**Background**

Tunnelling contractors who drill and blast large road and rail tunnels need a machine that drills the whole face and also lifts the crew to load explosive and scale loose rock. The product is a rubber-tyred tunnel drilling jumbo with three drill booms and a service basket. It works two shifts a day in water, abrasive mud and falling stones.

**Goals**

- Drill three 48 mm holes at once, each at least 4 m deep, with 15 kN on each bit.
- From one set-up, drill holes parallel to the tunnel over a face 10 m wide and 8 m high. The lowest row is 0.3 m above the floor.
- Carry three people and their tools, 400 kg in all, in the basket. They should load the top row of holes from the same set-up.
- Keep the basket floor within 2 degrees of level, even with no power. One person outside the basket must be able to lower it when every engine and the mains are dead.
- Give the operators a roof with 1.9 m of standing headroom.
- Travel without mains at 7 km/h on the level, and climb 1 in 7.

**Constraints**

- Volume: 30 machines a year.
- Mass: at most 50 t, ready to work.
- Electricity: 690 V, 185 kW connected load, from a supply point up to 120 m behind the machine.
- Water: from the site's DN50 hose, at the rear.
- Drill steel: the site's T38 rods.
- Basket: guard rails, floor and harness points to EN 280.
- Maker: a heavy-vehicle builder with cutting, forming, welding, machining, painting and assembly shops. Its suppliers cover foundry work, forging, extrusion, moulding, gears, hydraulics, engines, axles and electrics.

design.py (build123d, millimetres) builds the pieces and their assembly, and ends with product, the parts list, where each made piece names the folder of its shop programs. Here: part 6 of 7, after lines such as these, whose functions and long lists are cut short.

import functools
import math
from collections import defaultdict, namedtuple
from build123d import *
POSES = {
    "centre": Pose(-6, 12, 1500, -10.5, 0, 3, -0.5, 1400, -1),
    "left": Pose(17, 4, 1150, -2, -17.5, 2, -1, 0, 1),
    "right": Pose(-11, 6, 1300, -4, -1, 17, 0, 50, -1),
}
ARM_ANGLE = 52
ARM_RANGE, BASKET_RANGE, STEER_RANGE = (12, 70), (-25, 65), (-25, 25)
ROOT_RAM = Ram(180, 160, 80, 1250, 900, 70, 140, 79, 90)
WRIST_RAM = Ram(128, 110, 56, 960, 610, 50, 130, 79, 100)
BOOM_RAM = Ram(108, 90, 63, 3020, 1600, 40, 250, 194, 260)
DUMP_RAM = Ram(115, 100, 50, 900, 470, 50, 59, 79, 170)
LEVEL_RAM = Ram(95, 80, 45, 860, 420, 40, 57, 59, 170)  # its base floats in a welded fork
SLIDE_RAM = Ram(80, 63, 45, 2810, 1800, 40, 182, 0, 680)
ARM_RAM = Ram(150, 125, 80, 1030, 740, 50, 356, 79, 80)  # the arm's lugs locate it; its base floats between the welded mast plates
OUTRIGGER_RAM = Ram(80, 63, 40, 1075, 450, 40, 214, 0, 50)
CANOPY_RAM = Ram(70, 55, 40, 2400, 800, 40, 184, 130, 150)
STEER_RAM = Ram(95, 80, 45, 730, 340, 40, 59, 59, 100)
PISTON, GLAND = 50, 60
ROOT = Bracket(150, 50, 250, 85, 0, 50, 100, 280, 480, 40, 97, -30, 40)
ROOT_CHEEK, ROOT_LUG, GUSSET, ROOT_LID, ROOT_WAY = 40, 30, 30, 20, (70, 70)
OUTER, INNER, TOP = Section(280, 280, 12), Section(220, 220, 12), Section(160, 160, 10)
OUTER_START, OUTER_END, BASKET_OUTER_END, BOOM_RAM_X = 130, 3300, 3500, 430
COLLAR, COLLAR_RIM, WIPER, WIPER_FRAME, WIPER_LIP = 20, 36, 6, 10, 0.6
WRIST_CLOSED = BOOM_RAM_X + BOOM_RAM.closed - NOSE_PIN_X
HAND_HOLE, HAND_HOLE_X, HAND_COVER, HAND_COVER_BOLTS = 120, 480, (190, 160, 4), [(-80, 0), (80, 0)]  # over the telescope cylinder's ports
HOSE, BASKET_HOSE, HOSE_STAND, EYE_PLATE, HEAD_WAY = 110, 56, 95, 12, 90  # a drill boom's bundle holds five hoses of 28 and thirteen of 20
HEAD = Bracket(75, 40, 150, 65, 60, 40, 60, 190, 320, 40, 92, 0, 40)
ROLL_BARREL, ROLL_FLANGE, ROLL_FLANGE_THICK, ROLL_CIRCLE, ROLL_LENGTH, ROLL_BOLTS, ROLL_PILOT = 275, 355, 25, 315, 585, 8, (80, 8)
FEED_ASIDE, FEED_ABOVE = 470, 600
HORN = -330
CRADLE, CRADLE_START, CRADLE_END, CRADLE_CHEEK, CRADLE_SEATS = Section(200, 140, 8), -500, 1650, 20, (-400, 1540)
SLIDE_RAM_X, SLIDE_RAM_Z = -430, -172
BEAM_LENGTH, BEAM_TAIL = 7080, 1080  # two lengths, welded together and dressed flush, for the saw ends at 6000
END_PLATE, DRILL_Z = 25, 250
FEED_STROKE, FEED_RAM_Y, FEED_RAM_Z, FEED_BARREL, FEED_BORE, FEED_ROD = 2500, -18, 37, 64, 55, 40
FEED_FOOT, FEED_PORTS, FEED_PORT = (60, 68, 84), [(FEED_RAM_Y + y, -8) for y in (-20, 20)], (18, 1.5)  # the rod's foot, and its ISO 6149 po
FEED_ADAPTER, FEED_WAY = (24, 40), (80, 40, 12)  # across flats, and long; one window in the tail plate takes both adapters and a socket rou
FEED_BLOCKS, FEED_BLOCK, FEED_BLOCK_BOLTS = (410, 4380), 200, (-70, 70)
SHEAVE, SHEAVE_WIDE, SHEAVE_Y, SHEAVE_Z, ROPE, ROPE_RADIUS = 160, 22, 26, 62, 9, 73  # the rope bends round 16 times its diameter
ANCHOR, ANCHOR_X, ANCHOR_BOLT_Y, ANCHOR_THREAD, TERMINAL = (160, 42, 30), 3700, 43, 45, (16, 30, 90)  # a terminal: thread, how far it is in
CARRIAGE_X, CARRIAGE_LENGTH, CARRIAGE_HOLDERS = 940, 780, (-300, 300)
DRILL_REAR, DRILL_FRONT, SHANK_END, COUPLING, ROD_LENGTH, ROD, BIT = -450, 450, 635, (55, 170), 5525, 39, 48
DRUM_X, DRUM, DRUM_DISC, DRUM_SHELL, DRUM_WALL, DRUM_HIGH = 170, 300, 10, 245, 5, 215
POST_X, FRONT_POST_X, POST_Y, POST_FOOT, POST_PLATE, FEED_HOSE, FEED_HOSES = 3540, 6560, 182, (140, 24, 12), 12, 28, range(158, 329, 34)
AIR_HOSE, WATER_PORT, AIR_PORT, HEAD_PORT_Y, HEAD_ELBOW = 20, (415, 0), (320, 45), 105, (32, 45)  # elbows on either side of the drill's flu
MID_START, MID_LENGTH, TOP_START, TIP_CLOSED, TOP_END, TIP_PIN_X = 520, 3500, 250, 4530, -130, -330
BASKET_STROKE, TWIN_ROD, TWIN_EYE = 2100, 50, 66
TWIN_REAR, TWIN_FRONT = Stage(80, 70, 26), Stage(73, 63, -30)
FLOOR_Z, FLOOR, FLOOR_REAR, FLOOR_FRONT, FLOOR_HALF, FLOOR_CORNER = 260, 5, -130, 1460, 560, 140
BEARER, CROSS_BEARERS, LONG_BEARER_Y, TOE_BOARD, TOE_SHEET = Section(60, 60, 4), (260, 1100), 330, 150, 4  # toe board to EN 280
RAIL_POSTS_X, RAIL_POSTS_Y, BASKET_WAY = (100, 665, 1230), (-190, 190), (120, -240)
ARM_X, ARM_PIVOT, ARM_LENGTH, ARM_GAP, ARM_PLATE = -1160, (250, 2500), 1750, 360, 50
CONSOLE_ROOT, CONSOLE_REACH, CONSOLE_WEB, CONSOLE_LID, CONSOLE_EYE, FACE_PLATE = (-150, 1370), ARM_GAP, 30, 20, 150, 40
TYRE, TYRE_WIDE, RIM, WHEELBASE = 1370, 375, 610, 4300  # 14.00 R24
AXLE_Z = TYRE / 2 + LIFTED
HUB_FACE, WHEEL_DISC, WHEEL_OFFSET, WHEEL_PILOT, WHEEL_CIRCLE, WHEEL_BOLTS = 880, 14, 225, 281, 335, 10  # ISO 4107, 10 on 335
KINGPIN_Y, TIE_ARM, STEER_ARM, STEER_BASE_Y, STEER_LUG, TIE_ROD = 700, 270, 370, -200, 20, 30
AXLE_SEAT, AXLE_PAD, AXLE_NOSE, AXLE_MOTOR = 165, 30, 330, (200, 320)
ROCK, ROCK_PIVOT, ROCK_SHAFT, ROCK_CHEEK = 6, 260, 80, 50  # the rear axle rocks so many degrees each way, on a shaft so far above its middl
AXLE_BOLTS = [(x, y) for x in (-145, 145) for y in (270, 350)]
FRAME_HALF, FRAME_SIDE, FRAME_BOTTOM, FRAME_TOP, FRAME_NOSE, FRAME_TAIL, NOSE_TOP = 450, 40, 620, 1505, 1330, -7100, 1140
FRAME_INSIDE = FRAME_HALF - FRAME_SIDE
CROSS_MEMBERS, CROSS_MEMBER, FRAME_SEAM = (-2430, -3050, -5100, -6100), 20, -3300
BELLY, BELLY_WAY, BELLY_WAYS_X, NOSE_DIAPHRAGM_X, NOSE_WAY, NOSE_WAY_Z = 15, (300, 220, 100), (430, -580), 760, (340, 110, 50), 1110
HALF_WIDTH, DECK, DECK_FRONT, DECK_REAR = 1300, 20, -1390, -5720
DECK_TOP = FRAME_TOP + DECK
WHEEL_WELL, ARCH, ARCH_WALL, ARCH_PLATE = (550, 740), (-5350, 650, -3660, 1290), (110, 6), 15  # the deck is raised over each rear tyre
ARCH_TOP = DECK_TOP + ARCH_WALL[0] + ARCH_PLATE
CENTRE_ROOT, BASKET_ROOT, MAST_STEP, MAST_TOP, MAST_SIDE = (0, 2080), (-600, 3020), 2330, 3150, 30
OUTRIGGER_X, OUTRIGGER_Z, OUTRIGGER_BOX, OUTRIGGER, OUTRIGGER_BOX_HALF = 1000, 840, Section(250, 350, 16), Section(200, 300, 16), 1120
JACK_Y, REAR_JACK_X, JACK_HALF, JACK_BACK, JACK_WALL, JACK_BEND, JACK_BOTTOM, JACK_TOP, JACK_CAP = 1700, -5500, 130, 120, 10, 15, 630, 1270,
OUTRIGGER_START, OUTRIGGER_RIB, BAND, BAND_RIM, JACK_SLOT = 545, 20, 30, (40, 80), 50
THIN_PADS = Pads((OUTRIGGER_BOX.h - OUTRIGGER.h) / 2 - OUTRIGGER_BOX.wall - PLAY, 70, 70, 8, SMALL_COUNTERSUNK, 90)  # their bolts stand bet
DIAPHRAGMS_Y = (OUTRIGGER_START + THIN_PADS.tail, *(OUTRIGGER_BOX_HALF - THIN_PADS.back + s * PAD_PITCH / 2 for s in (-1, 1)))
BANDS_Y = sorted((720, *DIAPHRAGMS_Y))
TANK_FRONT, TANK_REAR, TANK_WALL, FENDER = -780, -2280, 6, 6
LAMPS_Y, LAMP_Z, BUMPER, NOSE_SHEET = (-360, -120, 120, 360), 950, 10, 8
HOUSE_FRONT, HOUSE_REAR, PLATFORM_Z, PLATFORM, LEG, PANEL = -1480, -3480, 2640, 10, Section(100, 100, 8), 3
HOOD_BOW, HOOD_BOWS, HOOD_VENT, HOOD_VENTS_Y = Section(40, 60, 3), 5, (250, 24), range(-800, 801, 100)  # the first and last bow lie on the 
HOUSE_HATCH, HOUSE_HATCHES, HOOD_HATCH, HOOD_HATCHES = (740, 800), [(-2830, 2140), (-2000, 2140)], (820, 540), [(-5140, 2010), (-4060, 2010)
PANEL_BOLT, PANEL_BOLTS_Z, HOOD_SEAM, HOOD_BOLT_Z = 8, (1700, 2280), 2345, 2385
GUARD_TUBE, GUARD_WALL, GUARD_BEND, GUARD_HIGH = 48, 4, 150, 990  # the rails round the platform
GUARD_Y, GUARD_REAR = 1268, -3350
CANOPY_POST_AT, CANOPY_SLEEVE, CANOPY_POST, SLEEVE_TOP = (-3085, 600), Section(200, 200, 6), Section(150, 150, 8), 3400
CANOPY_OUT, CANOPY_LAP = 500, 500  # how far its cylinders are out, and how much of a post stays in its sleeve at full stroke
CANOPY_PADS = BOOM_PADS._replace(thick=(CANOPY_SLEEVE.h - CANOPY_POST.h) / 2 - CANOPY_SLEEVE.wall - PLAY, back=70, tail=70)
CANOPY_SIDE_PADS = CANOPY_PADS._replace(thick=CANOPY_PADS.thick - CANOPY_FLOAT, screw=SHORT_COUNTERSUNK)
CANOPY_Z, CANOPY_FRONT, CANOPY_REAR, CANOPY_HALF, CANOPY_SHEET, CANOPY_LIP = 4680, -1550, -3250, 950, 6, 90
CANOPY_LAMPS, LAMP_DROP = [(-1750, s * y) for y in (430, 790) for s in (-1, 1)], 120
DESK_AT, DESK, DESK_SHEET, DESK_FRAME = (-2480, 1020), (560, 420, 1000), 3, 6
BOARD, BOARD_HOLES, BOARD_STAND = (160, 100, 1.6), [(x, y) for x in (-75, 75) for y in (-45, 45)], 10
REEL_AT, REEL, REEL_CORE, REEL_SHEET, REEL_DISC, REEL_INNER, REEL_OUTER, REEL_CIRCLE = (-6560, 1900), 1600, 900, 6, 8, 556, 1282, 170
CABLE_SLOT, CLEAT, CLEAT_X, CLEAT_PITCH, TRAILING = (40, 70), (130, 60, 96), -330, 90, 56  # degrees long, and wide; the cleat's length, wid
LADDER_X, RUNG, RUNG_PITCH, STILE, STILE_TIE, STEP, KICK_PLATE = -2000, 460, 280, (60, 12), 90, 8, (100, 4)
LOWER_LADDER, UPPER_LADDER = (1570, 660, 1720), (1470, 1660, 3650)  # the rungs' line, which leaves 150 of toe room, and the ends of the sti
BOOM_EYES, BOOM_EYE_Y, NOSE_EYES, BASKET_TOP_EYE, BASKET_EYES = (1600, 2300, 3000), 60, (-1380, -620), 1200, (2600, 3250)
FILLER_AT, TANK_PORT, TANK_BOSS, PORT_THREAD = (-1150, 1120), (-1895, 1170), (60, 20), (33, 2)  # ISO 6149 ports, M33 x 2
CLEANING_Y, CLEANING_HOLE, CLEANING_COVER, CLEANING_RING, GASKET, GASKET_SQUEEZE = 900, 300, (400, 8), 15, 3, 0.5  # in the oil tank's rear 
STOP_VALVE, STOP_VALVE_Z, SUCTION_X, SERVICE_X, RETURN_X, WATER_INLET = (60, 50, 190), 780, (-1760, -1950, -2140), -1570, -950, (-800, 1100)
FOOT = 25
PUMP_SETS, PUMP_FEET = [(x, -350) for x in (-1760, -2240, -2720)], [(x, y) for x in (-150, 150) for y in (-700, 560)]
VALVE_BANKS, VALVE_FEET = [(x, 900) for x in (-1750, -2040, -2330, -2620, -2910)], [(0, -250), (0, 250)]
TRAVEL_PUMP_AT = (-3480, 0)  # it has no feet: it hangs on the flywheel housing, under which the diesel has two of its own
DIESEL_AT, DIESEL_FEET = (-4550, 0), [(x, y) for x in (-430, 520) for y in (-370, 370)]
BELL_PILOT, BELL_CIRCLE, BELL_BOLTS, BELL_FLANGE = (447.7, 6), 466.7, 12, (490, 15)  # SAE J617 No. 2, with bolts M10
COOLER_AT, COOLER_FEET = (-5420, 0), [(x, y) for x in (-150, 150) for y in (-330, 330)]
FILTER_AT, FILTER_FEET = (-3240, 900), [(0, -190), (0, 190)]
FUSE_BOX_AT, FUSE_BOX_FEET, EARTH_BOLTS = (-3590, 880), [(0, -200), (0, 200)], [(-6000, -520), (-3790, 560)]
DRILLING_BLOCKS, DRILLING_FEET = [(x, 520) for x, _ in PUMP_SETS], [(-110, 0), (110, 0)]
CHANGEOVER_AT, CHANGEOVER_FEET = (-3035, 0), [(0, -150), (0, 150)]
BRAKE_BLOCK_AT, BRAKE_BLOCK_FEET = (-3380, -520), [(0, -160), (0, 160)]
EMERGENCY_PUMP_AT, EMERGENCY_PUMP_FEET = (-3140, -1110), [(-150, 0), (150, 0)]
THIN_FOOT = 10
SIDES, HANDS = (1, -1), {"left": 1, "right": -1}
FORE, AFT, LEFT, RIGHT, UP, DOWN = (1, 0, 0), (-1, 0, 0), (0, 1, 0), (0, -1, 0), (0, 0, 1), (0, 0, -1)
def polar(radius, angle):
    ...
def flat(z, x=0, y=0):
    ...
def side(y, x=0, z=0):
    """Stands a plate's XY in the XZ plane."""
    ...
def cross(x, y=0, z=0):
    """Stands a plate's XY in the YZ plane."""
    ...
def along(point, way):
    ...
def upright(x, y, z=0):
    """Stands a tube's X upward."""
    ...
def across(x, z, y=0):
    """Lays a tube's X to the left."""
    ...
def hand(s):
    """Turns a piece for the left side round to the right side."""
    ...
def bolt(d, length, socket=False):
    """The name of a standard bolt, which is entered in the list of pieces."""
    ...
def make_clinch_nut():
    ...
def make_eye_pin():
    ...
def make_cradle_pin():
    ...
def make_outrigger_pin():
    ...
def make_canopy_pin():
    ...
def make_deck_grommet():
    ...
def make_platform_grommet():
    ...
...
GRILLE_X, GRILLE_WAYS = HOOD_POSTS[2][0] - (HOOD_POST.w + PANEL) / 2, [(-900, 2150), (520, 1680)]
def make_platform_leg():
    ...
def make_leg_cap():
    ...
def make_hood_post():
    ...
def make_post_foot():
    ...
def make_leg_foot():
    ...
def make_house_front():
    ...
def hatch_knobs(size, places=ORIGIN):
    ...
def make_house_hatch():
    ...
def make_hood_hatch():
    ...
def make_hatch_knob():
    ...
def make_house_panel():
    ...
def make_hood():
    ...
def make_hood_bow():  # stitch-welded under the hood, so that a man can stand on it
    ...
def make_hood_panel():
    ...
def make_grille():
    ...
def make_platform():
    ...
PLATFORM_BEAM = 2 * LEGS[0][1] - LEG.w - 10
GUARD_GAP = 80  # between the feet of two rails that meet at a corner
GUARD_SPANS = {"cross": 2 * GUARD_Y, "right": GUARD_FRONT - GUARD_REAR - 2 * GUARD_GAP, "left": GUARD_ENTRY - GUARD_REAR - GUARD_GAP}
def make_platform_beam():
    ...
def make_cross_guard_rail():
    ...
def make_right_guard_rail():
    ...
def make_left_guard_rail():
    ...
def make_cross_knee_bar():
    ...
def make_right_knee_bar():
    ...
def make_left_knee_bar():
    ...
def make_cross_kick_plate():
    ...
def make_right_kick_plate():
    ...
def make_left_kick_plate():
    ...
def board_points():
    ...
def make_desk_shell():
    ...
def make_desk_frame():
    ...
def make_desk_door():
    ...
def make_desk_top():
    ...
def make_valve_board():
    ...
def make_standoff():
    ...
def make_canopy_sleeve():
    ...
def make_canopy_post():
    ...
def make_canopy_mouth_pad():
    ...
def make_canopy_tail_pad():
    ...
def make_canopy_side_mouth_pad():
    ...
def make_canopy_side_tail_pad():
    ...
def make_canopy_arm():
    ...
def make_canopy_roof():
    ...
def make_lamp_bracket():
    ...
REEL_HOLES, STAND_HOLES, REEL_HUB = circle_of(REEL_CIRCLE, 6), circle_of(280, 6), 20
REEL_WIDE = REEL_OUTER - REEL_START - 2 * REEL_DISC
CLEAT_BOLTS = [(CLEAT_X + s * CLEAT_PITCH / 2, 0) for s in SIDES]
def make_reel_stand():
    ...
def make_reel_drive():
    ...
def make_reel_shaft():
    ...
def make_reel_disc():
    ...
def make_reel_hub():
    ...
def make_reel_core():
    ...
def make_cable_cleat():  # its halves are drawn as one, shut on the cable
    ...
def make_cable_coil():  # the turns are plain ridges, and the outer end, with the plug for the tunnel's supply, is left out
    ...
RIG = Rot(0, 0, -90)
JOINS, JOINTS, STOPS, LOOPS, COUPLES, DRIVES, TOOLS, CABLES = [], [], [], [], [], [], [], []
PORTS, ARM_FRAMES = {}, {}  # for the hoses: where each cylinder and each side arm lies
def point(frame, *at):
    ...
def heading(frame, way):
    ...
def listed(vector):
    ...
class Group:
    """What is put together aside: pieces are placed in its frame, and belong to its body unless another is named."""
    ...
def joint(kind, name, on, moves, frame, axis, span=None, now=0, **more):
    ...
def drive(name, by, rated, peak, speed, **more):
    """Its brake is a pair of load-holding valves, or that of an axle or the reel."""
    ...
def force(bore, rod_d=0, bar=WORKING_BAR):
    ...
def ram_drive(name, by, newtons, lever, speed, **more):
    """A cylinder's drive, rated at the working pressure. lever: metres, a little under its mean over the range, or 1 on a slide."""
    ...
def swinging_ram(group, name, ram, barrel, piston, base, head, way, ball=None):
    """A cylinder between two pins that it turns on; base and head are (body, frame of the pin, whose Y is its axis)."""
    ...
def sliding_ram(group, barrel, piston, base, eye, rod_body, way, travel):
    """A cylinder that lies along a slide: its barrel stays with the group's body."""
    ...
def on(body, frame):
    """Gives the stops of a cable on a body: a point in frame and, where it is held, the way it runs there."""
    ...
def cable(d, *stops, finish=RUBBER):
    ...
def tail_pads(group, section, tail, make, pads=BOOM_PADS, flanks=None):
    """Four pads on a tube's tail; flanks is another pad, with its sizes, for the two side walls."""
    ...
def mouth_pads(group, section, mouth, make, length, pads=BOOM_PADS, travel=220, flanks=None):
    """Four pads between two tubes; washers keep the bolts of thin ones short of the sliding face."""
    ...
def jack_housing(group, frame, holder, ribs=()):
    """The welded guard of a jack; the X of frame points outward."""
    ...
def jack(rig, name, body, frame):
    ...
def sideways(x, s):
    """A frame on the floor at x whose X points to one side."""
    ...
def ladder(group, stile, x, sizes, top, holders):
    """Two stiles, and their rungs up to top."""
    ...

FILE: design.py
def frame_weldment():
    """The frame with its mast, deck, fenders, tanks, posts and lower ladder."""
    frame = Group("frame", "carrier", RIG)
    rails = [frame.put(make_left_frame_side, side(FRAME_HALF - FRAME_SIDE / 2))]
    tails = [frame.put(make_rear_frame_side, side(FRAME_HALF - FRAME_SIDE / 2), AFT, weld=rails)]
    members = {x: frame.put(make_cross_member, cross(x, 0, FRAME_TOP - MEMBER_HIGH / 2), RIGHT, weld=rails if x > FRAME_SEAM else tails) for x in CROSS_MEMBERS}
    rails.append(frame.put(make_right_frame_side, side(FRAME_SIDE / 2 - FRAME_HALF), RIGHT, weld=[member for x, member in members.items() if x > FRAME_SEAM]))
    tails.append(frame.put(make_rear_frame_side, side(FRAME_SIDE / 2 - FRAME_HALF), RIGHT, weld=[rails[1], *(member for x, member in members.items() if x < FRAME_SEAM)]))
    box = frame.put(make_outrigger_box, across(OUTRIGGER_X, OUTRIGGER_Z), LEFT, OUTRIGGER_BOX_HALF + FRAME_HALF + 50, weld=rails)
    for s in SIDES:
        for y in BANDS_Y:
            frame.put(make_outrigger_band, side(s * y, OUTRIGGER_X, OUTRIGGER_Z), (0, s, 0), 600, weld=box)
    belly = frame.put(make_belly_plate, flat(NOTCH_TOP + BELLY / 2), UP, 600, weld=[*rails, box])
    diaphragm = frame.put(make_nose_diaphragm, cross(NOSE_DIAPHRAGM_X), UP, 600, weld=[*rails, belly])
    plates = [frame.put(make_mast_plate, cross(ARM_X + t * (ARM_GAP + ARM_PLATE) / 2), UP, 600, weld=[*rails, belly]) for t in SIDES]
    face = frame.put(make_mast_face, cross(MAST_FRONT + FACE_PLATE / 2), UP, 600, weld=[*rails, belly])
    sides = [frame.put(make_mast_side, side(s * (MAST_HALF - MAST_SIDE / 2)), UP, 2300, weld=[plates[0], face, belly]) for s in SIDES]
    step = frame.put(make_mast_step, flat(MAST_STEP - CROSS_MEMBER / 2), UP, 1000, weld=[face, *sides])
    frame.put(make_basket_face, cross(BASKET_FACE + FACE_PLATE / 2), FORE, 700, weld=[step, *sides])
    frame.put(make_nose_top, weld=[*rails, face, diaphragm], travel=500)
    frame.put(make_bumper, way=FORE, weld=rails)
    tail = frame.put(make_tail_bumper, cross(FRAME_TAIL - CROSS_MEMBER / 2), AFT, weld=tails)
    frame.put(make_stop_valve, cross(FRAME_TAIL - CROSS_MEMBER, *WATER_INLET) * Rot(0, 180, 0), AFT, 60, weld=tail)
    for x, z in OIL_PORTS:
        frame.put(make_stop_valve, side(-FRAME_INSIDE, x, z) * Rot(0, 180, 0), LEFT, 60, then=(0, 0, -300), weld=rails[1])
    shells = {}
    for s, rail, rear in zip(SIDES, rails, tails):
        out = (0, s, 0)
        for x, holder in zip(AXLES_X, ([rail, belly], rear)):
            frame.put(make_axle_pad, flat(NOTCH_TOP - AXLE_PAD / 2, x) * hand(s), DOWN, 400, weld=holder)
        turned = flat(TANK_MIDDLE) * Rot(90 - 90 * s, 0, 0) * flat(-TANK_MIDDLE)
        shell = shells[s] = frame.put(make_tank_shell, Pos((TANK_FRONT + TANK_REAR) / 2, 0, 0) * turned, out, 900, weld=rail)
        for x, y in (FILLER_AT, TANK_PORT):
            for z, way in ((TANK_TOP + TANK_BOSS[1], UP), (TANK_BOTTOM - TANK_BOSS[1], DOWN)):
                frame.put(make_tank_boss, along((x, s * y, z), way), way, weld=shell)
        for make, x in ((make_tank_end, TANK_FRONT + TANK_WALL / 2), (make_tank_end if s > 0 else make_oil_tank_end, TANK_REAR - TANK_WALL / 2)):
            end = frame.put(make, turned * cross(x), out, 900, weld=[rail, shell])
        if s < 0:
            frame.put(make_cleaning_ring, cross(TANK_REAR - TANK_WALL - CLEANING_RING / 2, -CLEANING_Y, TANK_MIDDLE), AFT, 100, weld=end)
        fender = frame.put(make_fender, Pos(0, s * (HALF_WIDTH - FENDER + FRAME_HALF) / 2, 0), out, 900, weld=rail)
        frame.put(make_fender_lip, side(s * (HALF_WIDTH - FENDER / 2)), out, weld=fender)
        jack_housing(frame, sideways(REAR_JACK_X, s) * Pos(REAR_JACK_Y, 0, 0), rear)
    deck = frame.put(make_deck, flat(FRAME_TOP + DECK / 2), UP, 1800, weld=rails + tails)
    frame.put(make_reel_stand, side(FRAME_HALF - FRAME_SIDE / 2, *REEL_AT), weld=tails[0])
    for s, top in zip(SIDES, (make_left_arch_top, make_right_arch_top)):
        wall = frame.put(make_arch_wall, flat(DECK_TOP + ARCH_WALL[0] / 2, (ARCH[0] + ARCH[2]) / 2) * hand(s), weld=deck)
        frame.put(top, flat(ARCH_TOP - ARCH_PLATE / 2), weld=wall)
        frame.put(make_rear_skirt, side(s * (HALF_WIDTH - 4)), (0, s, 0), weld=[deck, tail])
        frame.put(make_canopy_sleeve, Pos(CANOPY_POST_AT[0], s * CANOPY_POST_AT[1], 0) * hand(s) * upright(0, 0), weld=deck)

    def standing(post, foot, places):
        spots = [Pos(x, y, DECK_TOP) * hand(1 if y > 0 else -1) for x, y in places]
        return [frame.put(post, spot * upright(0, 0), weld=frame.put(foot, spot * flat(STEP / 2), weld=deck)) for spot in spots]

    legs, posts = standing(make_platform_leg, make_leg_foot, LEGS), standing(make_hood_post, make_post_foot, HOOD_POSTS)
    for leg, (x, y) in zip(legs, LEGS):
        frame.put(make_leg_cap, flat(PLATFORM_Z - LEG_CAP / 2, x, y), weld=leg)
    frame.put(make_house_front, cross(HOUSE_FRONT + PANEL / 2), UP, 1700, weld=[deck, *legs[:2]])
    grille = frame.put(make_grille, cross(GRILLE_X), UP, 1000, weld=[deck, *posts[2:]])
    landing = frame.put(make_ladder_step, flat(DECK_TOP + STEP / 2, LADDER_X), weld=deck)
    ladder(frame, make_lower_stile, LADDER_X, LOWER_LADDER, FRAME_TOP, [landing, shells[1]])
    for x, y in DECK_WAYS.values():
        frame.put(make_deck_grommet, flat(DECK_TOP, x, y), UP, 40, snap=deck)
    for y, z in GRILLE_WAYS:
        frame.put(make_grille_grommet, along((GRILLE_X - PANEL / 2, y, z), AFT), AFT, 20, snap=grille)
    return frame


def outrigger(rig, name, s):
    frame = sideways(OUTRIGGER_X, s)
    beam = Group(f"{name} outrigger", f"{name} outrigger", frame)
    tube = beam.put(make_outrigger_beam, flat(OUTRIGGER_Z))
    for y, way in zip(DIAPHRAGMS_Y[::-1], (FORE, AFT, AFT)):
        beam.put(make_outrigger_diaphragm, cross(y, 0, OUTRIGGER_Z), way, 550, weld=tube)
    jack_housing(beam, frame * Pos(JACK_Y, 0, 0), tube, [OUTRIGGER_Z + t * (OUTRIGGER.h - OUTRIGGER.wall) / 2 for t in SIDES])
    tail_pads(beam.moved(beam.body, frame * flat(OUTRIGGER_Z)), OUTRIGGER, OUTRIGGER_START, make_thin_tail_pad, THIN_PADS)
    ram = sliding_ram(beam.moved("carrier", frame), make_outrigger_barrel, make_outrigger_rod, Pos(OUTRIGGER_RAM_Y, 0, OUTRIGGER_Z),
                      OUTRIGGER_RAM.closed + OUTRIGGER_RAM.stroke, beam.body, AFT, 1100)
    beam.put(bolt(24, 50), cross(JACK_Y - JACK_BACK + JACK_WALL, 0, OUTRIGGER_Z), FORE, JACK_BACK, then=(0, 0, -300))
    carrier = rig.moved("carrier", frame)
    carrier.add(beam, FORE, 1400)
    mouth_pads(rig.moved("carrier", frame * flat(OUTRIGGER_Z)), OUTRIGGER_BOX, OUTRIGGER_BOX_HALF, make_thin_mouth_pad, 25, THIN_PADS)
    carrier.pin(make_outrigger_pin, (OUTRIGGER_RAM_Y, 0, OUTRIGGER_Z), (0, s, 0))
    joint("slide", beam.name, "carrier", beam.body, frame * Pos(OUTRIGGER_BOX_HALF, 0, OUTRIGGER_Z), FORE, (0, OUTRIGGER_RAM.stroke), OUTRIGGER_RAM.stroke)
    ram_drive(beam.name, ram, force(OUTRIGGER_RAM.bore), 1, 50)
    jack(rig, f"{name} front jack", beam.body, frame * Pos(JACK_Y, 0, 0))


def wheel(rig, body, frame, way, travel=600):
    """A tyre on its rim; the Z of frame points the way in which the rim is dished."""
    at = rig.moved(body, frame)
    rig.step([at.copy(make_rim), at.copy(make_tyre, flat(WHEEL_OFFSET))], way, travel)


def running_gear(rig):
    """Both axles, the steering and six tyres."""
    for x, end, axle_make, hub_make in zip(AXLES_X, ("front", "rear"), (make_front_axle, make_rear_axle), (make_front_hub, make_rear_hub)):
        centre = RIG * Pos(x, 0, AXLE_Z)
        axle = Group(f"{end} axle", "carrier" if end == "front" else "rear axle", centre)
        parts = [axle.copy(axle_make)]
        faces = {name: along((0, s * HUB_FACE, 0), (0, s, 0)) for name, s in HANDS.items()}
        hubs = {name: axle.copy(hub_make, faces[name], f"{end} {name} wheel") for name in HANDS}
        holder = dict.fromkeys(HANDS, ("carrier", parts[0]))
        if end == "rear":
            holder = {name: (f"{name} knuckle", axle.copy(make_steering_knuckle, Pos(0, s * KINGPIN_Y, 0) * Rot(90 - 90 * s, 0, 0), f"{name} knuckle"))
                for name, s in HANDS.items()}
            parts += [copy for _, copy in holder.values()] + [axle.copy(make_axle_cradle, body="carrier")]
        axle.step(parts + list(hubs.values()), UP, 0)
        if end == "rear":
            joint("hinge", "rear axle", "carrier", axle.body, centre * flat(ROCK_PIVOT), FORE, (-ROCK, ROCK), holds_by="load")
            steering(axle)
        rig.add(axle, DOWN, 500)
        for dx, y in AXLE_BOLTS:
            rig.bolts(24, 55, [(x + dx, s * y, AXLE_Z + AXLE_SEAT - FOOT) for s in SIDES], DOWN, then=(0, 0, -400))
        for name, s in HANDS.items():
            body, face, twin = f"{end} {name} wheel", centre * faces[name], end == "front"
            if twin:
                wheel(rig, body, face * flat(WHEEL_DISC) * Rot(180, 0, 0), (0, s, 0), 1100)
            wheel(rig, body, face * flat(twin * WHEEL_DISC), (0, s, 0))
            rig.moved(body, face).bolts(20, 65 if twin else 50, [(*p, (1 + twin) * WHEEL_DISC) for p in WHEEL_HOLES], UP)
            joint("hinge", body, holder[name][0], body, face, (0, 0, s))
            drive(body, (holder[name][1], hubs[name]), 20000, 28000, 200)


def steering(axle):
    """A tie rod and one cylinder, in the forks of the knuckles' arms."""
    axle.put(make_tie_rod, Pos(-TIE_ARM, 0, 0), AFT, body="tie rod")
    for name, s in HANDS.items():
        axle.moved(f"{name} knuckle", axle.frame).pin(make_eye_pin, (-TIE_ARM, s * KINGPIN_Y, 0), UP)
        joint("hinge", f"{name} steering", axle.body, f"{name} knuckle", axle.frame * Pos(0, s * KINGPIN_Y, 0), UP, STEER_RANGE if s > 0 else None)
    joint("hinge", "tie rod", "left knuckle", "tie rod", axle.frame * Pos(-TIE_ARM, KINGPIN_Y, 0), UP)
    LOOPS.append({"between": ["tie rod", "right knuckle"], "at": listed(point(axle.frame, -TIE_ARM, -KINGPIN_Y, 0)), "axis": list(UP)})
    ends = [(body, axle.frame * side(y, -STEER_ARM)) for body, y in ((axle.body, STEER_BASE_Y), ("left knuckle", KINGPIN_Y))]
    ram = swinging_ram(axle, "steering", STEER_RAM, make_steering_barrel, make_steering_rod, *ends, DOWN)
    for body, frame in ends:
        axle.moved(body, frame).pin(make_eye_pin, (0, 0, 0), LEFT)
    ram_drive("left steering", ram, force(STEER_RAM.bore, STEER_RAM.rod), 0.33, 10)


def canopy_rams(rig):
    for s in SIDES:
        x, y = CANOPY_POST_AT[0], s * CANOPY_POST_AT[1]
        ram = sliding_ram(rig, make_canopy_barrel, make_canopy_rod, upright(x, y, SLEEVE_PIN_Z), CANOPY_PIN_Z - SLEEVE_PIN_Z, "canopy", UP, SLEEVE_TOP - DECK_TOP)
        rig.pin(make_cradle_pin, (x, y, SLEEVE_PIN_Z), (0, s, 0))
    joint("slide", "canopy", "carrier", "canopy", RIG * Pos(*CANOPY_POST_AT, SLEEVE_TOP), UP, (0, CANOPY_RAM.stroke), CANOPY_OUT)
    STOPS.append({"joint": "canopy", "at": -CANOPY_OUT, "between": ram[::-1]})
    ram_drive("canopy", ram, 2 * force(CANOPY_RAM.bore), 1, 50)


def power_pack():
    """The pump drive is pushed onto the diesel's drive plate and into its pilot, and bolted there, before both are lifted in."""
    pack = Group("power pack", "carrier", RIG * flat(DECK_TOP))
    pack.put(make_diesel, Pos(*DIESEL_AT))
    pack.put(make_travel_pump, Pos(*TRAVEL_PUMP_AT), FORE, 100)
    for y, z in BELL_HOLES:
        pack.bolts(10, 35, [(TRAVEL_PUMP_AT[0] + BELL_FACE + BELL_FLANGE[1], y, z)], FORE, then=(0, y, z - CRANK_Z))
    return pack


def deck_units(rig):
    makes = (make_pump_set, make_valve_bank, make_basket_bank, make_diesel, make_cooler, make_compressor, make_water_pump, make_transformer, make_battery,
        make_return_filter, make_fuse_box, make_switch_cabinet, make_drilling_block, make_changeover_block, make_brake_block, make_emergency_pump, make_rig_controller)
    for make, (places, feet) in zip(makes, UNITS):
        for x, y in places:
            if make is make_diesel:
                rig.add(power_pack(), UP, 2000)
            else:
                rig.put(make, Pos(x, y, seat_of((x, y))), UP, 2000)
            rig.bolts(16, 45, [(x + dx, y + dy, seat_of((x, y)) + FOOT) for dx, dy in feet], UP)
    rig.bolts(16, 20, [(*p, DECK_TOP) for p in EARTH_BOLTS], UP)
    for s in SIDES:
        for make, (x, y) in ((make_filler_cap, FILLER_AT), (make_fuel_pickup if s > 0 else make_tank_adapter, TANK_PORT)):
            rig.put(make, Pos(x, s * y, TANK_TOP + TANK_BOSS[1]), UP, 1200)
            rig.put(make_tank_plug, along((x, s * y, TANK_BOTTOM - TANK_BOSS[1]), DOWN), DOWN, 50)
    face = rig.moved("carrier", RIG * cross(TANK_REAR - TANK_WALL - CLEANING_RING, -CLEANING_Y, TANK_MIDDLE) * Rot(0, 180, 0))
    face.put(make_cleaning_gasket, flat(GASKET / 2), UP, 100)
    face.put(make_cleaning_cover, flat(GASKET - GASKET_SQUEEZE + CLEANING_COVER[1] / 2), UP, 100)
    face.bolts(10, 25, [(*p, GASKET - GASKET_SQUEEZE + CLEANING_COVER[1]) for p in CLEANING_BOLTS], UP)


def reel(rig):
    at = rig.moved("carrier", RIG * Pos(REEL_AT[0], FRAME_HALF, REEL_AT[1]) * Rot(-90, 0, 0))
    unit = [at.copy(make_reel_drive), at.copy(make_reel_shaft, body="reel")]
    at.step(unit, UP, 1400)
    at.bolts(16, 55, [(*p, FOOT) for p in STAND_HOLES], UP)
    drum = Group("reel", "reel", at.frame * flat(REEL_INNER - FRAME_HALF))
    inner = drum.put(make_reel_disc, flat(REEL_HUB + REEL_DISC / 2))
    drum.put(make_reel_hub, flat(REEL_HUB / 2), DOWN, weld=inner)
    middle = REEL_HUB + REEL_DISC + REEL_WIDE / 2
    core = drum.put(make_reel_core, flat(middle), weld=inner)
    drum.put(make_reel_disc, flat(middle + (REEL_WIDE + REEL_DISC) / 2), weld=core)
    drum.put(make_cable_cleat, flat(middle + REEL_WIDE / 2), FORE, -CLEAT_X, then=(0, 0, 200))
    drum.bolts(10, 80, [(*p, REEL_OUTER - REEL_INNER) for p in CLEAT_BOLTS], UP)
    drum.put(make_cable_coil, flat(middle))
    drum.steps[-1] = {"put": drum.steps[-1]["put"], "in_place": "wound"}
    at.add(drum, UP, 900)
    rig.moved("reel", drum.frame).bolts(16, 45, [(*p, REEL_HUB) for p in REEL_HOLES], UP)
    joint("hinge", "reel", "carrier", "reel", at.frame, UP)
    drive("reel", unit, 1500, 2000, 120)


def desk_frame(s):
    return RIG * Pos(DESK_AT[0], s * DESK_AT[1], PLATFORM_TOP) * hand(s)


def side_cover(rig, s, panel_make, hatch_make, size, places, way, travel):
    """A side panel with its clinch nuts, and its hatches."""
    out, panel = (0, s, 0), Group(f"{panel_make.piece.lower()} {'left' if s > 0 else 'right'}", "carrier", RIG)
    sheet = panel.put(panel_make, side(s * (HALF_WIDTH - PANEL / 2)))
    for x, z in hatch_knobs(size, places):
        panel.put(make_clinch_nut, along((x, s * (HALF_WIDTH - PANEL), z), (0, -s, 0)), (0, -s, 0), 10, press=sheet)
    rig.add(panel, way, travel)
    for x, z in places:
        rig.put(hatch_make, side(s * (HALF_WIDTH + PANEL / 2), x, z), out, 100)
    rig.step([rig.copy(make_hatch_knob, along((x, s * (HALF_WIDTH + PANEL), z), out)) for x, z in hatch_knobs(size, places)], out, 30)

def superstructure(rig):
    """Covers, the platform with its ladder, its two desks and their boards and the driver's place, the canopy and the lamps."""
    hood = Group("hood", "carrier", RIG)
    sheet = hood.put(make_hood)
    for x in BOWS_X:
        hood.put(make_hood_bow, across(x, BOW_UNDER + HOOD_BOW.h / 2, -BOW_HALF), DOWN, weld=sheet)
    rig.add(hood, UP, 1100)
    for s in SIDES:
        out = (0, s, 0)
        side_cover(rig, s, make_house_panel, make_house_hatch, HOUSE_HATCH, HOUSE_HATCHES, UP, 1300)
        side_cover(rig, s, make_hood_panel, make_hood_hatch, HOOD_HATCH, HOOD_HATCHES, out, 300)
        spots = [(x, y, z) for x, y in LEGS + HOOD_POSTS for z in PANEL_BOLTS_Z] + [(x, y, HOOD_BOLT_Z) for x, y in HOOD_POSTS]
        rig.bolts(PANEL_BOLT, 12, [(x, s * HALF_WIDTH, z) for x, y, z in spots if y * s > 0], out)
        rig.put(make_stop_button, along((SIDE_STOP_AT[0], s * HALF_WIDTH, SIDE_STOP_AT[1]), out), out, 40)
    canopy = Group("canopy", "canopy", RIG)
    roof = canopy.put(make_canopy_roof)
    for x, y in CANOPY_LAMPS:
        canopy.put(make_lamp_bracket, cross(x, y, CANOPY_Z - CANOPY_SHEET), DOWN, weld=roof)
    for s in SIDES:
        arm = canopy.put(make_canopy_arm, Pos(CANOPY_REAR + 80, s * CANOPY_POST_AT[1], CANOPY_POST_TOP + CANOPY_ARM.h / 2), DOWN, weld=roof)
        canopy.put(make_canopy_post, upright(CANOPY_POST_AT[0], s * CANOPY_POST_AT[1]), DOWN, weld=arm)
    posts = [RIG * upright(CANOPY_POST_AT[0], s * CANOPY_POST_AT[1]) for s in SIDES]
    for post, thinner in zip(posts, (None, (make_canopy_side_tail_pad, CANOPY_SIDE_PADS))):
        tail_pads(canopy.moved("canopy", post), CANOPY_POST, CANOPY_POST_FOOT, make_canopy_tail_pad, CANOPY_PADS, thinner)
    for x, y in CANOPY_LAMPS:
        canopy.put(make_lamp, along((x + 5, y, CANOPY_Z - CANOPY_SHEET - LAMP_DROP), FORE), FORE, 30)
    platform = Group("platform", "carrier", RIG)
    floor = platform.put(make_platform, flat(PLATFORM_Z + PLATFORM / 2))
    for x, _ in LEGS[::2]:
        platform.put(make_platform_beam, across(x, PLATFORM_Z - BEARER.h / 2, -PLATFORM_BEAM / 2), DOWN, weld=floor)
    guards = [(make_cross_guard_rail, make_cross_knee_bar, make_cross_kick_plate, across(x, PLATFORM_TOP)) for x in (GUARD_FRONT, GUARD_REAR)]
    flanks = {"left": (make_left_guard_rail, make_left_knee_bar, make_left_kick_plate), "right": (make_right_guard_rail, make_right_knee_bar, make_right_kick_plate)}
    guards += [(*makes, flat(PLATFORM_TOP, GUARD_REAR + GUARD_GAP + GUARD_SPANS[name] / 2, HANDS[name] * GUARD_Y)) for name, makes in flanks.items()]
    for rail_make, bar, kick, place in guards:
        at = platform.moved("carrier", RIG * place)
        rail = at.put(rail_make, weld=floor)
        at.put(bar, cross(0, 0, GUARD_HIGH / 2), LEFT, 60, weld=rail)
        at.put(kick, side(0, 0, KICK_PLATE[0] / 2), UP, 150, weld=[rail, floor])
    ladder(platform, make_upper_stile, UPPER_LADDER_X, UPPER_LADDER, PLATFORM_Z, [floor])
    for x, y in PLATFORM_WAYS:
        platform.put(make_platform_grommet, along((x, y, PLATFORM_Z), DOWN), DOWN, 30, snap=floor)
    for s in SIDES:
        desk = platform.moved("carrier", desk_frame(s))
        shell = desk.put(make_desk_shell, weld=floor)
        front = desk.put(make_desk_frame, side(-(DESK[1] + DESK_FRAME) / 2), weld=[shell, floor])
        desk.put(make_desk_top, flat(DESK[2] + DESK_TOP_PLATE / 2), weld=[shell, front])
        for x, z in board_points():
            desk.put(make_standoff, along((x, DESK[1] / 2, z), RIGHT), LEFT, 30, press=shell)
        for z in BOARDS_Z:
            desk.put(make_valve_board, side(DESK[1] / 2 - BOARD_STAND, 0, z), RIGHT, DESK[1] + 50)
        desk.step([desk.copy(bolt(3, 8, True), along((x, DESK[1] / 2 - BOARD_STAND - BOARD[2], z), RIGHT)) for x, z in board_points()], RIGHT, DESK[1] + 50)
        desk.put(make_desk_door, side(-DESK[1] / 2 - DESK_FRAME - DESK_SHEET / 2), RIGHT, 100)
        desk.bolts(6, 10, [(x, -DESK[1] / 2 - DESK_FRAME - DESK_SHEET, z) for x, z in DOOR_BOLTS], RIGHT)
        for make, spots in ((make_keypad, KEYPADS), (make_joystick, DESK_CONTROLS), (make_stop_button, [STOP_BUTTON_AT])):
            for spot in spots:
                desk.put(make, Pos(*spot, DESK[2] + DESK_TOP_PLATE), UP, 40)
    for make, ((x, y), feet) in zip((make_steering_column, make_travel_pedal, make_brake_pedal, make_seat), DRIVING_UNITS):
        platform.put(make, Pos(x, y, PLATFORM_TOP), UP, 1100)
        platform.bolts(10, 20, [(x + dx, y + dy, PLATFORM_TOP + THIN_FOOT) for dx, dy in feet], UP)
    rig.add(platform, UP, CANOPY_PIN_Z - PLATFORM_Z + 100)
    rig.bolts(20, 30, [(x, y, PLATFORM_TOP) for x, y in LEGS], UP)
    rig.bolts(12, 25, [(UPPER_LADDER_X + s * (RUNG + STILE[1]) / 2 - STILE[1] / 2, *STILE_BOLT) for s in SIDES], AFT)
    chain = on("carrier", RIG * Pos(UPPER_LADDER_X, *CHAIN_EYE))  # it bars the ladder's head
    cable(8, chain(-(RUNG + STILE[1]) / 2, 0, 0), chain(0, 0, -120), chain((RUNG + STILE[1]) / 2, 0, 0), finish=WIRE_ROPE)
    rig.add(canopy, UP, CANOPY_POST_TOP - CANOPY_POST_FOOT + 100)
    for post, thinner in zip(posts, (None, (make_canopy_side_mouth_pad, CANOPY_SIDE_PADS))):
        mouth_pads(rig.moved("carrier", post), CANOPY_SLEEVE, SLEEVE_TOP, make_canopy_mouth_pad, 20, CANOPY_PADS, 700, thinner)
    for s in SIDES:
        rig.moved("canopy", RIG).pin(make_canopy_pin, (CANOPY_POST_AT[0], s * CANOPY_POST_AT[1], CANOPY_PIN_Z), (0, s, 0))
    for y in LAMPS_Y:
        rig.put(make_lamp, along((FRAME_NOSE + BUMPER, y, LAMP_Z), FORE), FORE, 30)


# ---------------------------------------------------------------- Hoses, cables and ropes

# A bundle in its sleeve is drawn as one hose, a lead of several cores as one cable, and the clips and ties along them are left out
LINE, LOOM, LEAD, POWER, TRAVEL, WATER, SUCTION = 20, 14, 10, 32, 40, 48, 64
OVER_EYE, UNDER_EYE, BIGHT_SLACK = OUTER.h / 2 + HOSE_STAND, -INNER.h / 2 - HOSE_STAND, 200
# Free lengths from a boom plate, for the boom right down and swung: to the first eye of a drill boom and of the basket's, and to a root cylinder
BOOM_BIGHT, BASKET_BIGHT, CYLINDER_BIGHT = 2200, 1700, 1240
BANK_TOP, BANK_END, PORT_TOP = 200, 215, TANK_TOP + TANK_BOSS[1] + 40
CARRIER = on("carrier", RIG)
WIRE_ROPE, TRAILING_SHEATH, PLUS, EARTH = "steel", "#e9b420 rubber", "#c0281e rubber", "#9fb52a rubber"


def on_deck(place):
    return on("carrier", RIG * Pos(*place, seat_of(place)))


def valve_port(name, ram, valve, come):
    """Two stops that bend a hose onto a cylinder's valve block; it comes from the rod's end (1) or the base (-1)."""
    x, z, bend = ram_neck(ram, ram in (ROOT_RAM, WRIST_RAM)) + 90, valve * (ram.barrel / 2 + 32), 4 * LINE
    return PORTS[name](x + come * bend, 0, z + valve * bend, (-come, 0, 0)), PORTS[name](x, 0, z, (0, 0, -valve))


def bight(start, end, length, way):
    """The stops of a hose that is at least so long between two holds, and bellies out in four arcs toward a side of the rig."""
    (base, at, _), body, span = start, end[0], end[1] - start[1]
    run, lean = span.normalized(), math.acos(span.length / length)
    out = run.cross(heading(RIG, way)).cross(run).normalized()
    belly, ahead, aside = out * length / 2 * math.sin(lean), run * math.cos(2 * lean), out * math.sin(2 * lean)
    return start, (base, at + span / 4 + belly / 2, ahead + aside), (body, at + span / 2 + belly, run), (body, at + span * 3 / 4 + belly / 2, ahead - aside), end


def root_hoses(name, support, outer, port):
    """From where the bundle passes over the boom plate to the two root cylinders and the telescope."""
    start = support(-ROOT.back, BOOM_EYE_Y, 400, FORE)
    for label, s in HANDS.items():
        cable(LINE, *bight(start, valve_port(f"{name} root {label}", ROOT_RAM, 1, -1)[1], CYLINDER_BIGHT, (0.8, s, 0.5)))
    cable(LINE, start, support(30, 250, 370), outer(20, 110, 140), outer(OUTER_START, *ROOT_WAY, FORE), outer(*port, (1, -0.5, -0.2)))


def rope(feed, barrel, carriage, sheave, way):
    """From the anchor in the beam, half round a sheave on the barrel, to the carriage."""
    low, high, end = SHEAVE_Z - ROPE_RADIUS, SHEAVE_Z + ROPE_RADIUS, way * (ANCHOR[0] / 2 + TERMINAL[2])
    turn = [barrel(sheave + way * x, SHEAVE_Y, SHEAVE_Z + z, (-way * z, 0, x)) for x, z in (polar(ROPE_RADIUS, a) for a in range(-90, 91, 45))]
    cable(ROPE, feed(ANCHOR_X + end, SHEAVE_Y, low, (way, 0, 0)), *turn, carriage(CARRIAGE_X + end, SHEAVE_Y, high, (-way, 0, 0)), finish=WIRE_ROPE)


def boom_hoses(name, root, outer_frame, inner_frame, head_frame, knee_frame, cradle_frame, feed_frame):
    pose = POSES[name]
    support = on("carrier" if name == "centre" else f"{name} console", root)
    outer, inner, head, knee, cradle = (on(f"{name} {link}", frame) for link,
        frame in (("outer", outer_frame), ("inner", inner_frame), ("head", head_frame), ("knee", knee_frame), ("cradle", cradle_frame)))
    feed, barrel, carriage = (on(f"{name} {link}", feed_frame) for link in ("beam", "feed barrel", "carriage"))
    horn, clamp = (DUMP_PIVOT[0], 0, HORN), inner(NOSE_EYES[1], 0, UNDER_EYE, FORE)
    # The bundle crosses the telescope in a bight that is longer than the span at full stroke, and hangs deeper as the boom draws in
    span = WRIST_CLOSED + pose.out + NOSE_EYES[0] - BOOM_EYES[-1]
    sag = math.sqrt((span - pose.out + BOOM_RAM.stroke + BIGHT_SLACK) ** 2 - span**2) / 2
    first, *eyes = (outer(x, BOOM_EYE_Y, OVER_EYE, FORE) for x in BOOM_EYES)
    cable(HOSE, *bight(support(-ROOT.back, BOOM_EYE_Y, 400, FORE), first, BOOM_BIGHT, (0, -pose.hand, -0.2)), *eyes,
          outer(OUTER_END + 60, 220, OVER_EYE - 15, (1, 0.7, -0.3)), inner(NOSE_EYES[0] - 0.4 * span, 380, 130 - sag, (1, -0.4, -0.2)),
          inner(NOSE_EYES[0], 0, UNDER_EYE, FORE), clamp, inner(-250, 0, -420), head(150, 0, -740, FORE), head(680, 0, -560),
          knee(horn[0] - 60, 0, HORN, FORE), knee(horn[0] + 100, 0, HORN, FORE))
    root_hoses(name, support, outer, (HAND_HOLE_X, *polar(BOOM_RAM.barrel / 2, 45)))
    for label, s in HANDS.items():
        cable(LINE, clamp, inner(-500, s * 170, -140), inner(-520, s * 290, 200), *valve_port(f"{name} wrist {label}", WRIST_RAM, 1, 1))
    cable(LINE, clamp, inner(-400, 190, -110), inner(-330, 130, 135), inner(-130, 0, 190), head(HEAD.back, 0, HEAD.drop, FORE), head(320, 0, HEAD.drop - 30),
          head(390, 0, ROLL_BARREL / 2 + 30, DOWN))
    cable(LEAD, clamp, inner(-480, -90, -560), head(-250, -120, -780, FORE), head(250, -90, -520), head(350, 0, -ROLL_BARREL / 2, UP))  # to the roll unit's encoder
    start, aside = knee(horn[0] + 100, 0, HORN, FORE), pose.hand * FEED_ASIDE
    cable(LINE, start, knee(horn[0] + 180, aside / 3, HORN - 60), knee(horn[0] + 20, aside * 0.8, HORN - 20), *valve_port(f"{name} dump", DUMP_RAM, -1, -1))
    ram_z = FEED_ABOVE + SLIDE_RAM_Z
    cable(LINE, start, knee(horn[0] + 300, aside / 4, 0), cradle(200, -pose.hand * 230, 280), cradle(-480, -pose.hand * 220, 340),
          cradle(CRADLE_START - 150, -pose.hand * 80, ram_z - 56), cradle(CRADLE_START - 20, 0, ram_z - 56, FORE),
          cradle(SLIDE_RAM_X + 110, 0, ram_z - SLIDE_RAM.barrel / 2, (1, 0, 0.4)))

    # Six hoses loop from the horn to the post on the knee's side of the beam, and turn round the travelling drum to the drill: percussion and rotation
    # to its back head, and above them water to its flushing head and air to its front head
    reach, s = DRUM_SHELL / 2 + FEED_HOSE / 2, -pose.hand
    post = point(knee_frame.inverse() * feed_frame, POST_X, 0, 0).X
    rock_drill = on(f"{name} carriage", feed_frame * Pos(CARRIAGE_X, 0, 0))
    ends = [(FEED_HOSE, rock_drill(DRILL_REAR - 10, -s * 110, z), rock_drill(DRILL_REAR + 60, -s * 72, z, (1, s, 0))) for z in FEED_HOSES[:-2]]
    for d, z, (x, over) in zip((FEED_HOSE, AIR_HOSE), FEED_HOSES[-2:], (WATER_PORT, AIR_PORT)):
        ends.append((d, *(rock_drill(at, -s * reach, z, FORE) for at in (DRILL_REAR, 0)), rock_drill(x - HEAD_ELBOW[1], -s * HEAD_PORT_Y, DRILL_Z + over, FORE)))
    for k, (z, (d, *end)) in enumerate(zip(FEED_HOSES, ends)):
        fan = k * (FEED_HOSE + 4)
        front = max(horn[0] + 420, post + 700) + fan
        turn = [barrel(DRUM_X + x, s * y, z, (-y, s * x, 0)) for x, y in (polar(reach, a) for a in range(90, 271, 45))]
        cable(d, start, knee(front - 120, s * 100, HORN - 40 + fan), knee(front + 20, s * 60, 170), feed(POST_X + front - post - 330, s * (POST_Y + 60), z - 20),
              feed(POST_X + 40, s * POST_Y, z, AFT), feed(POST_X - 40, s * POST_Y, z, AFT), barrel(DRUM_X + 500, s * (POST_Y - 10), z, AFT), *turn, *end)
    branch, outside = feed(POST_X + 120, s * POST_Y, FEED_HOSES[0], (0, s, -0.5)), feed(POST_X, s * (POST_Y + 110), 80, (-1, 0, -0.3))
    for y, z in FEED_PORTS:  # side by side, to the adapters in the foot of the feed cylinder's rod
        off = s * (FEED_RAM_Y - y) * 0.6
        cable(LINE, branch, outside, feed(POST_X - 500, s * (220 + off), -60), feed(1700, s * (175 + off), -200), feed(500, s * (150 + off), -130),
              feed(-40, s * (200 + off), -30, AFT), feed(-135 - off, y + s * (85 + off), z, (0, -s, 0)), feed(-FEED_ADAPTER[1], y, z, FORE))
    if name != "centre":  # water against the dust, to the nose
        crossing = [outside, feed(2500, -170, -120, AFT), feed(2300, 0, -130), feed(2600, 175, -40)] * (s < 0)
        slack = [feed(FRONT_POST_X - 420, 300, 40), feed(FRONT_POST_X - 220, 300, 220)]
        if s < 0:  # its spare length hangs in a coil
            slack = [feed(FRONT_POST_X - 100 + x, 230 + 15 * k, z - 130, (z, 0, -x)) for k, (x, z) in enumerate(polar(170, a) for a in (90, 0, -90, -180))]
        cable(LINE, branch, *crossing, feed(4300, POST_Y, 0), feed(5400, POST_Y, 0), *slack, feed(FRONT_POST_X - 20, POST_Y, FEED_HOSES[3 * (s > 0)], FORE),
              feed(BEAM_LENGTH, 92, 195, FORE))
    for sheave, way in zip(FEED_BLOCKS, (-1, 1)):
        rope(feed, barrel, carriage, sheave, way)


def basket_hoses(root, outer_frame, middle_frame, tip_frame, basket_frame):
    support, outer, middle, tip, basket = on("carrier", root), on("basket outer", outer_frame), on("basket middle", middle_frame), on("basket top",
        tip_frame), on("basket", basket_frame)
    y, low = -BOOM_EYE_Y, UNDER_EYE - COLLAR_RIM
    cable(BASKET_HOSE, *bight(support(-ROOT.back, BOOM_EYE_Y, 400, FORE), outer(BASKET_TOP_EYE, BOOM_EYE_Y, OVER_EYE, FORE), BASKET_BIGHT, RIGHT),
          outer(1750, -350, 170), outer(2000, -440, -80), outer(2150, -260, -330),
          *(outer(x, y, -OVER_EYE, FORE) for x in BASKET_EYES), outer(BASKET_OUTER_END + 700, -150, -520), middle(MID_LENGTH - 700, -100, -330),
          middle(MID_LENGTH - COLLAR / 2, y, low, FORE),
          middle(MID_LENGTH + 700, -190, -470), tip(-900, -200, -270), basket(BASKET_WAY[0] - 130, -260, -60), basket(*BASKET_WAY, FLOOR_Z, UP),
          basket(*BASKET_WAY, FLOOR_Z + 120, UP))
    cable(LOOM, basket(*BASKET_WAY, FLOOR_Z + 120, UP), basket(170, -100, FLOOR_Z + 180), basket(500, 380, FLOOR_TOP + 25),
          basket(PENDANT_AT[0] - 120, PENDANT_AT[1] - 70, FLOOR_TOP + 60),
          basket(PENDANT_AT[0], PENDANT_AT[1] - 75, PENDANT_AT[2] - 140, UP))
    master, slave = PORTS["basket master"], PORTS["basket levelling"]
    block_x, block_z = ram_neck(LEVEL_RAM, False) + 90, -LEVEL_RAM.barrel / 2 - 32
    for s, x in zip(SIDES, (ram_floor(LEVEL_RAM) + 20, LEVEL_RAM.closed - LEVEL_RAM.bare - GLAND - 20)):  # piston side to piston side, rod side to rod side
        cable(LINE, master(x, 0, -LEVEL_RAM.barrel / 2, DOWN), master(x + 110, s * 12, -150, FORE), outer(1500, s * 12, -740, FORE), outer(BASKET_EYES[0] - 60, y, -OVER_EYE, FORE))
        cable(LINE, tip(-900, -200, -270, FORE), tip(-420, s * 50 - 210, -420), slave(block_x - 90, s * 14, block_z - 90, FORE), slave(block_x, s * 14, block_z, UP))
    root_hoses("basket", support, outer, (BOOM_RAM_X, TWIN_REAR.off, TWIN_REAR.off + TWIN_EYE / 2))


def bundle_feeds():
    """From the valve banks to the four boom plates."""
    banks = dict(zip(("centre", "left", "right", "basket"), map(on_deck, VALVE_BANKS)))
    ends = {name: on("carrier" if name in ("centre", "basket") else f"{name} console", root) for name, root in (ROOTS | {"basket": BASKET_PLATE}).items()}
    start = {name: (bank(0, 0, BANK_TOP, UP), bank(0, 0, BANK_TOP + 150, UP)) for name, bank in banks.items()}
    over = {name: end(-ROOT.back, BOOM_EYE_Y, 400, FORE) for name, end in ends.items()}
    cable(HOSE, *start["centre"], CARRIER(-1780, 600, 2130), CARRIER(-1750, 230, 2050), CARRIER(HOUSE_FRONT, BOOM_EYE_Y, 1950, FORE),
          CARRIER(-800, BOOM_EYE_Y, 1950, FORE), CARRIER(-370, BOOM_EYE_Y, 2260, UP), over["centre"])
    cable(BASKET_HOSE, *start["basket"], CARRIER(-2560, 600, 2250), CARRIER(-2050, 60, 2290), CARRIER(*PLATFORM_WAYS[1], PLATFORM_Z, UP), CARRIER(-1600, 30, 3150),
          CARRIER(-1250, BOOM_EYE_Y, 3420), over["basket"])
    for name, s in HANDS.items():
        arm, console = on(f"{name} arm", ARM_FRAMES[name]), on(f"{name} console", ARM_FRAMES[name] * Pos(ARM_LENGTH, 0, 0) * Rot(0, ARM_ANGLE, 0))
        across_house = [CARRIER(-2000, 830, 2200)] if s > 0 else [CARRIER(-2330, 550, 2420), CARRIER(-2200, -200, 2400), CARRIER(-1850, -600, 2330)]
        cable(HOSE, *start[name], *across_house, CARRIER(PLATFORM_WAYS[0][0], s * PLATFORM_WAYS[2][1], PLATFORM_Z, UP), arm(900, s * 400, -130),
              console(130, s * 330, -80), console(60, s * 290, 600),
              console(-100, s * 320, 1530), console(-130, 0, 1840), over[name])
        cable(LINE, on_deck(VALVE_BANKS[4])(0, s * 60, BANK_TOP, UP), CARRIER(-2750, s * 150 + 600, 2350), CARRIER(-1950, s * 900, 2400),
              CARRIER(HOUSE_FRONT, s * 960, 2250, FORE), CARRIER(ARM_X, s * 1080, 2130), *valve_port(f"{name} arm", ARM_RAM, -1, 1))


def valve_mouth(x):
    """Just inside the hose tail of one of the oil tank's stop valves."""
    return listed(point(RIG, x, STOP_VALVE[2] - FRAME_INSIDE - 10, STOP_VALVE_Z))


def oil_hoses():
    """From the right tank through the pumps and valve blocks to the banks, and back through the filter and its cooler."""
    def valve(x, way):
        return CARRIER(x, STOP_VALVE[2] - FRAME_INSIDE, STOP_VALVE_Z, way)

    def riser(name, way):
        x, y = DECK_WAYS[name]
        return [CARRIER(x, y, z, way) for z in (1150, DECK_TOP)][:: way[2]]

    travel, unit, leak = on_deck(TRAVEL_PUMP_AT), on_deck(FILTER_AT), CARRIER(TANK_PORT[0], -TANK_PORT[1], PORT_TOP, DOWN)
    changeover, brakes, emergency = map(on_deck, (CHANGEOVER_AT, BRAKE_BLOCK_AT, EMERGENCY_PUMP_AT))
    for k, places in enumerate(zip(PUMP_SETS, DRILLING_BLOCKS, VALVE_BANKS)):
        (pump, drilling, bank), x = map(on_deck, places), PUMP_SETS[k][0]
        under = [CARRIER(CROSS_MEMBERS[0], 120, STOP_VALVE_Z, (-1, 0.5, 0))] * (x < CROSS_MEMBERS[0])
        cable(SUCTION, valve(SUCTION_X[k], LEFT), *under, *riser(f"suction {k}", UP), pump(0, RISER_Y - PUMP_SETS[k][1], 195, UP))
        cable(POWER, pump(0, 730, 260, LEFT), drilling(0, -50, 260, LEFT))
        cable(POWER, drilling(50, 20, 320, UP), bank(45, -150, 300, DOWN), bank(45, -150, 170, DOWN))
        cable(POWER, drilling(0, 50, 240, LEFT), bank(0, -25, BANK_TOP + 150, UP))
        cable(POWER, changeover(0, 80 - 45 * k, 180, UP), changeover(160, 100 - 45 * k, 520, FORE), drilling(-50, -220, 520, LEFT), drilling(-10, -25, 320, DOWN))
        cable(LINE, pump(-40, 400, 370, UP), CARRIER(x - 60, -150, 2160), CARRIER(x - 100, -880, 2180), CARRIER(TANK_PORT[0] - 30, -1150, 1950), leak)
    cable(SUCTION, valve(SERVICE_X, LEFT), CARRIER(-1900, 150, 700, AFT), CARRIER(-3050, 200, 720, AFT), *riser("service", UP), travel(10, 60, 530, RIGHT))
    cable(POWER, travel(10, -60, 530, RIGHT), brakes(-170, 100, 330), brakes(-60, 0, 90, FORE))
    cable(POWER, brakes(0, 125, 100, LEFT), brakes(100, 300, 270), changeover(0, -100, 180, DOWN))
    for k, bank in enumerate(map(on_deck, VALVE_BANKS[3:])):
        cable(POWER, changeover(25 - 50 * k, 115, 130, LEFT), bank(-100 + 90 * k, -420, 380), bank(-45 + 90 * k, -150, 170, DOWN))
    cable(LINE, travel(10, 0, 590, UP), CARRIER(-3450, -250, 2230), CARRIER(-3420, -900, 1950), emergency(-115, 0, 70, FORE))
    cable(LINE, emergency(20, 0, 110, UP), CARRIER(-2950, -850, 2200), CARRIER(-2850, 400, 2200), on_deck(VALVE_BANKS[3])(-45, -90, 170, DOWN))
    cable(LINE, travel(40, 0, 590, UP), CARRIER(-3250, 250, 2230), CARRIER(-2850, 480, 2130), CARRIER(-2520, 850, 1950), on_deck(VALVE_BANKS[3])(38, 138, 225, LEFT))  # to the hand pump
    for k, bank in enumerate(map(on_deck, VALVE_BANKS)):
        z = 250 - 35 * k
        cable(POWER, bank(0, BANK_END, 110, LEFT), bank(-130, BANK_END + 125, z, AFT), unit(170, BANK_END + 125, z, AFT), unit(0, 150, z, RIGHT))
    cable(SUCTION, unit(0, -150, 250, RIGHT), *riser("return", DOWN), CARRIER(-2850, 330, 690, FORE), CARRIER(-1400, 250, 690, FORE), valve(RETURN_X, RIGHT))
    for y in (-22, 22):  # the closed loop of the travel pump
        down = CARRIER(DECK_WAYS["travel"][0], y, DECK_TOP, DOWN)
        cable(TRAVEL, travel(170, y, 380, FORE), down, CARRIER(-3050, y, 1230, FORE), CARRIER(CROSS_MEMBERS[0], y, 1150, FORE), CARRIER(-1450, y, 880),
              CARRIER(-AXLE_NOSE - AXLE_MOTOR[1], y, AXLE_Z, FORE))
        cable(TRAVEL, travel(170, y, 320, (1, 0, -0.5)), down, CARRIER(-3300, y, 950), CARRIER(AXLE_NOSE + AXLE_MOTOR[1] - WHEELBASE, y, AXLE_Z, AFT))
    # Leak oil and the hot oil that the flushing valves let out go from each motor's case through the pump's to the radiator, and on to the tank
    tail, over, cooler = AXLE_NOSE + AXLE_MOTOR[1], AXLE_Z + 55, on_deck(COOLER_AT)
    front = (CARRIER(-tail, 0, over, AFT), CARRIER(-1450, -75, 890), CARRIER(CROSS_MEMBERS[0], -85, 1100, AFT), CARRIER(CROSS_MEMBERS[1], -110, 1060, AFT))
    rear = (on("rear axle", RIG)(tail - WHEELBASE, 0, over, FORE), CARRIER(-3500, -130, 900))
    for run, x in ((front, -20), (rear, -60)):
        cable(FEED_HOSE, *run, CARRIER(TRAVEL_PUMP_AT[0] + x, DECK_WAYS["drain"][1], DECK_TOP - 100, UP), travel(x, DECK_WAYS["drain"][1], 100, UP), travel(x, -130, 240, LEFT))
    cable(TRAVEL, travel(-40, -130, 370, RIGHT), CARRIER(-3780, -400, 1880, AFT), cooler(90, -380, 330, AFT))
    cable(TRAVEL, cooler(90, -380, 560, FORE), CARRIER(-3900, -470, 2060, FORE), CARRIER(-3450, -800, 2130), CARRIER(-2900, -1130, 2080), CARRIER(-2200, -1190, 1950), leak)
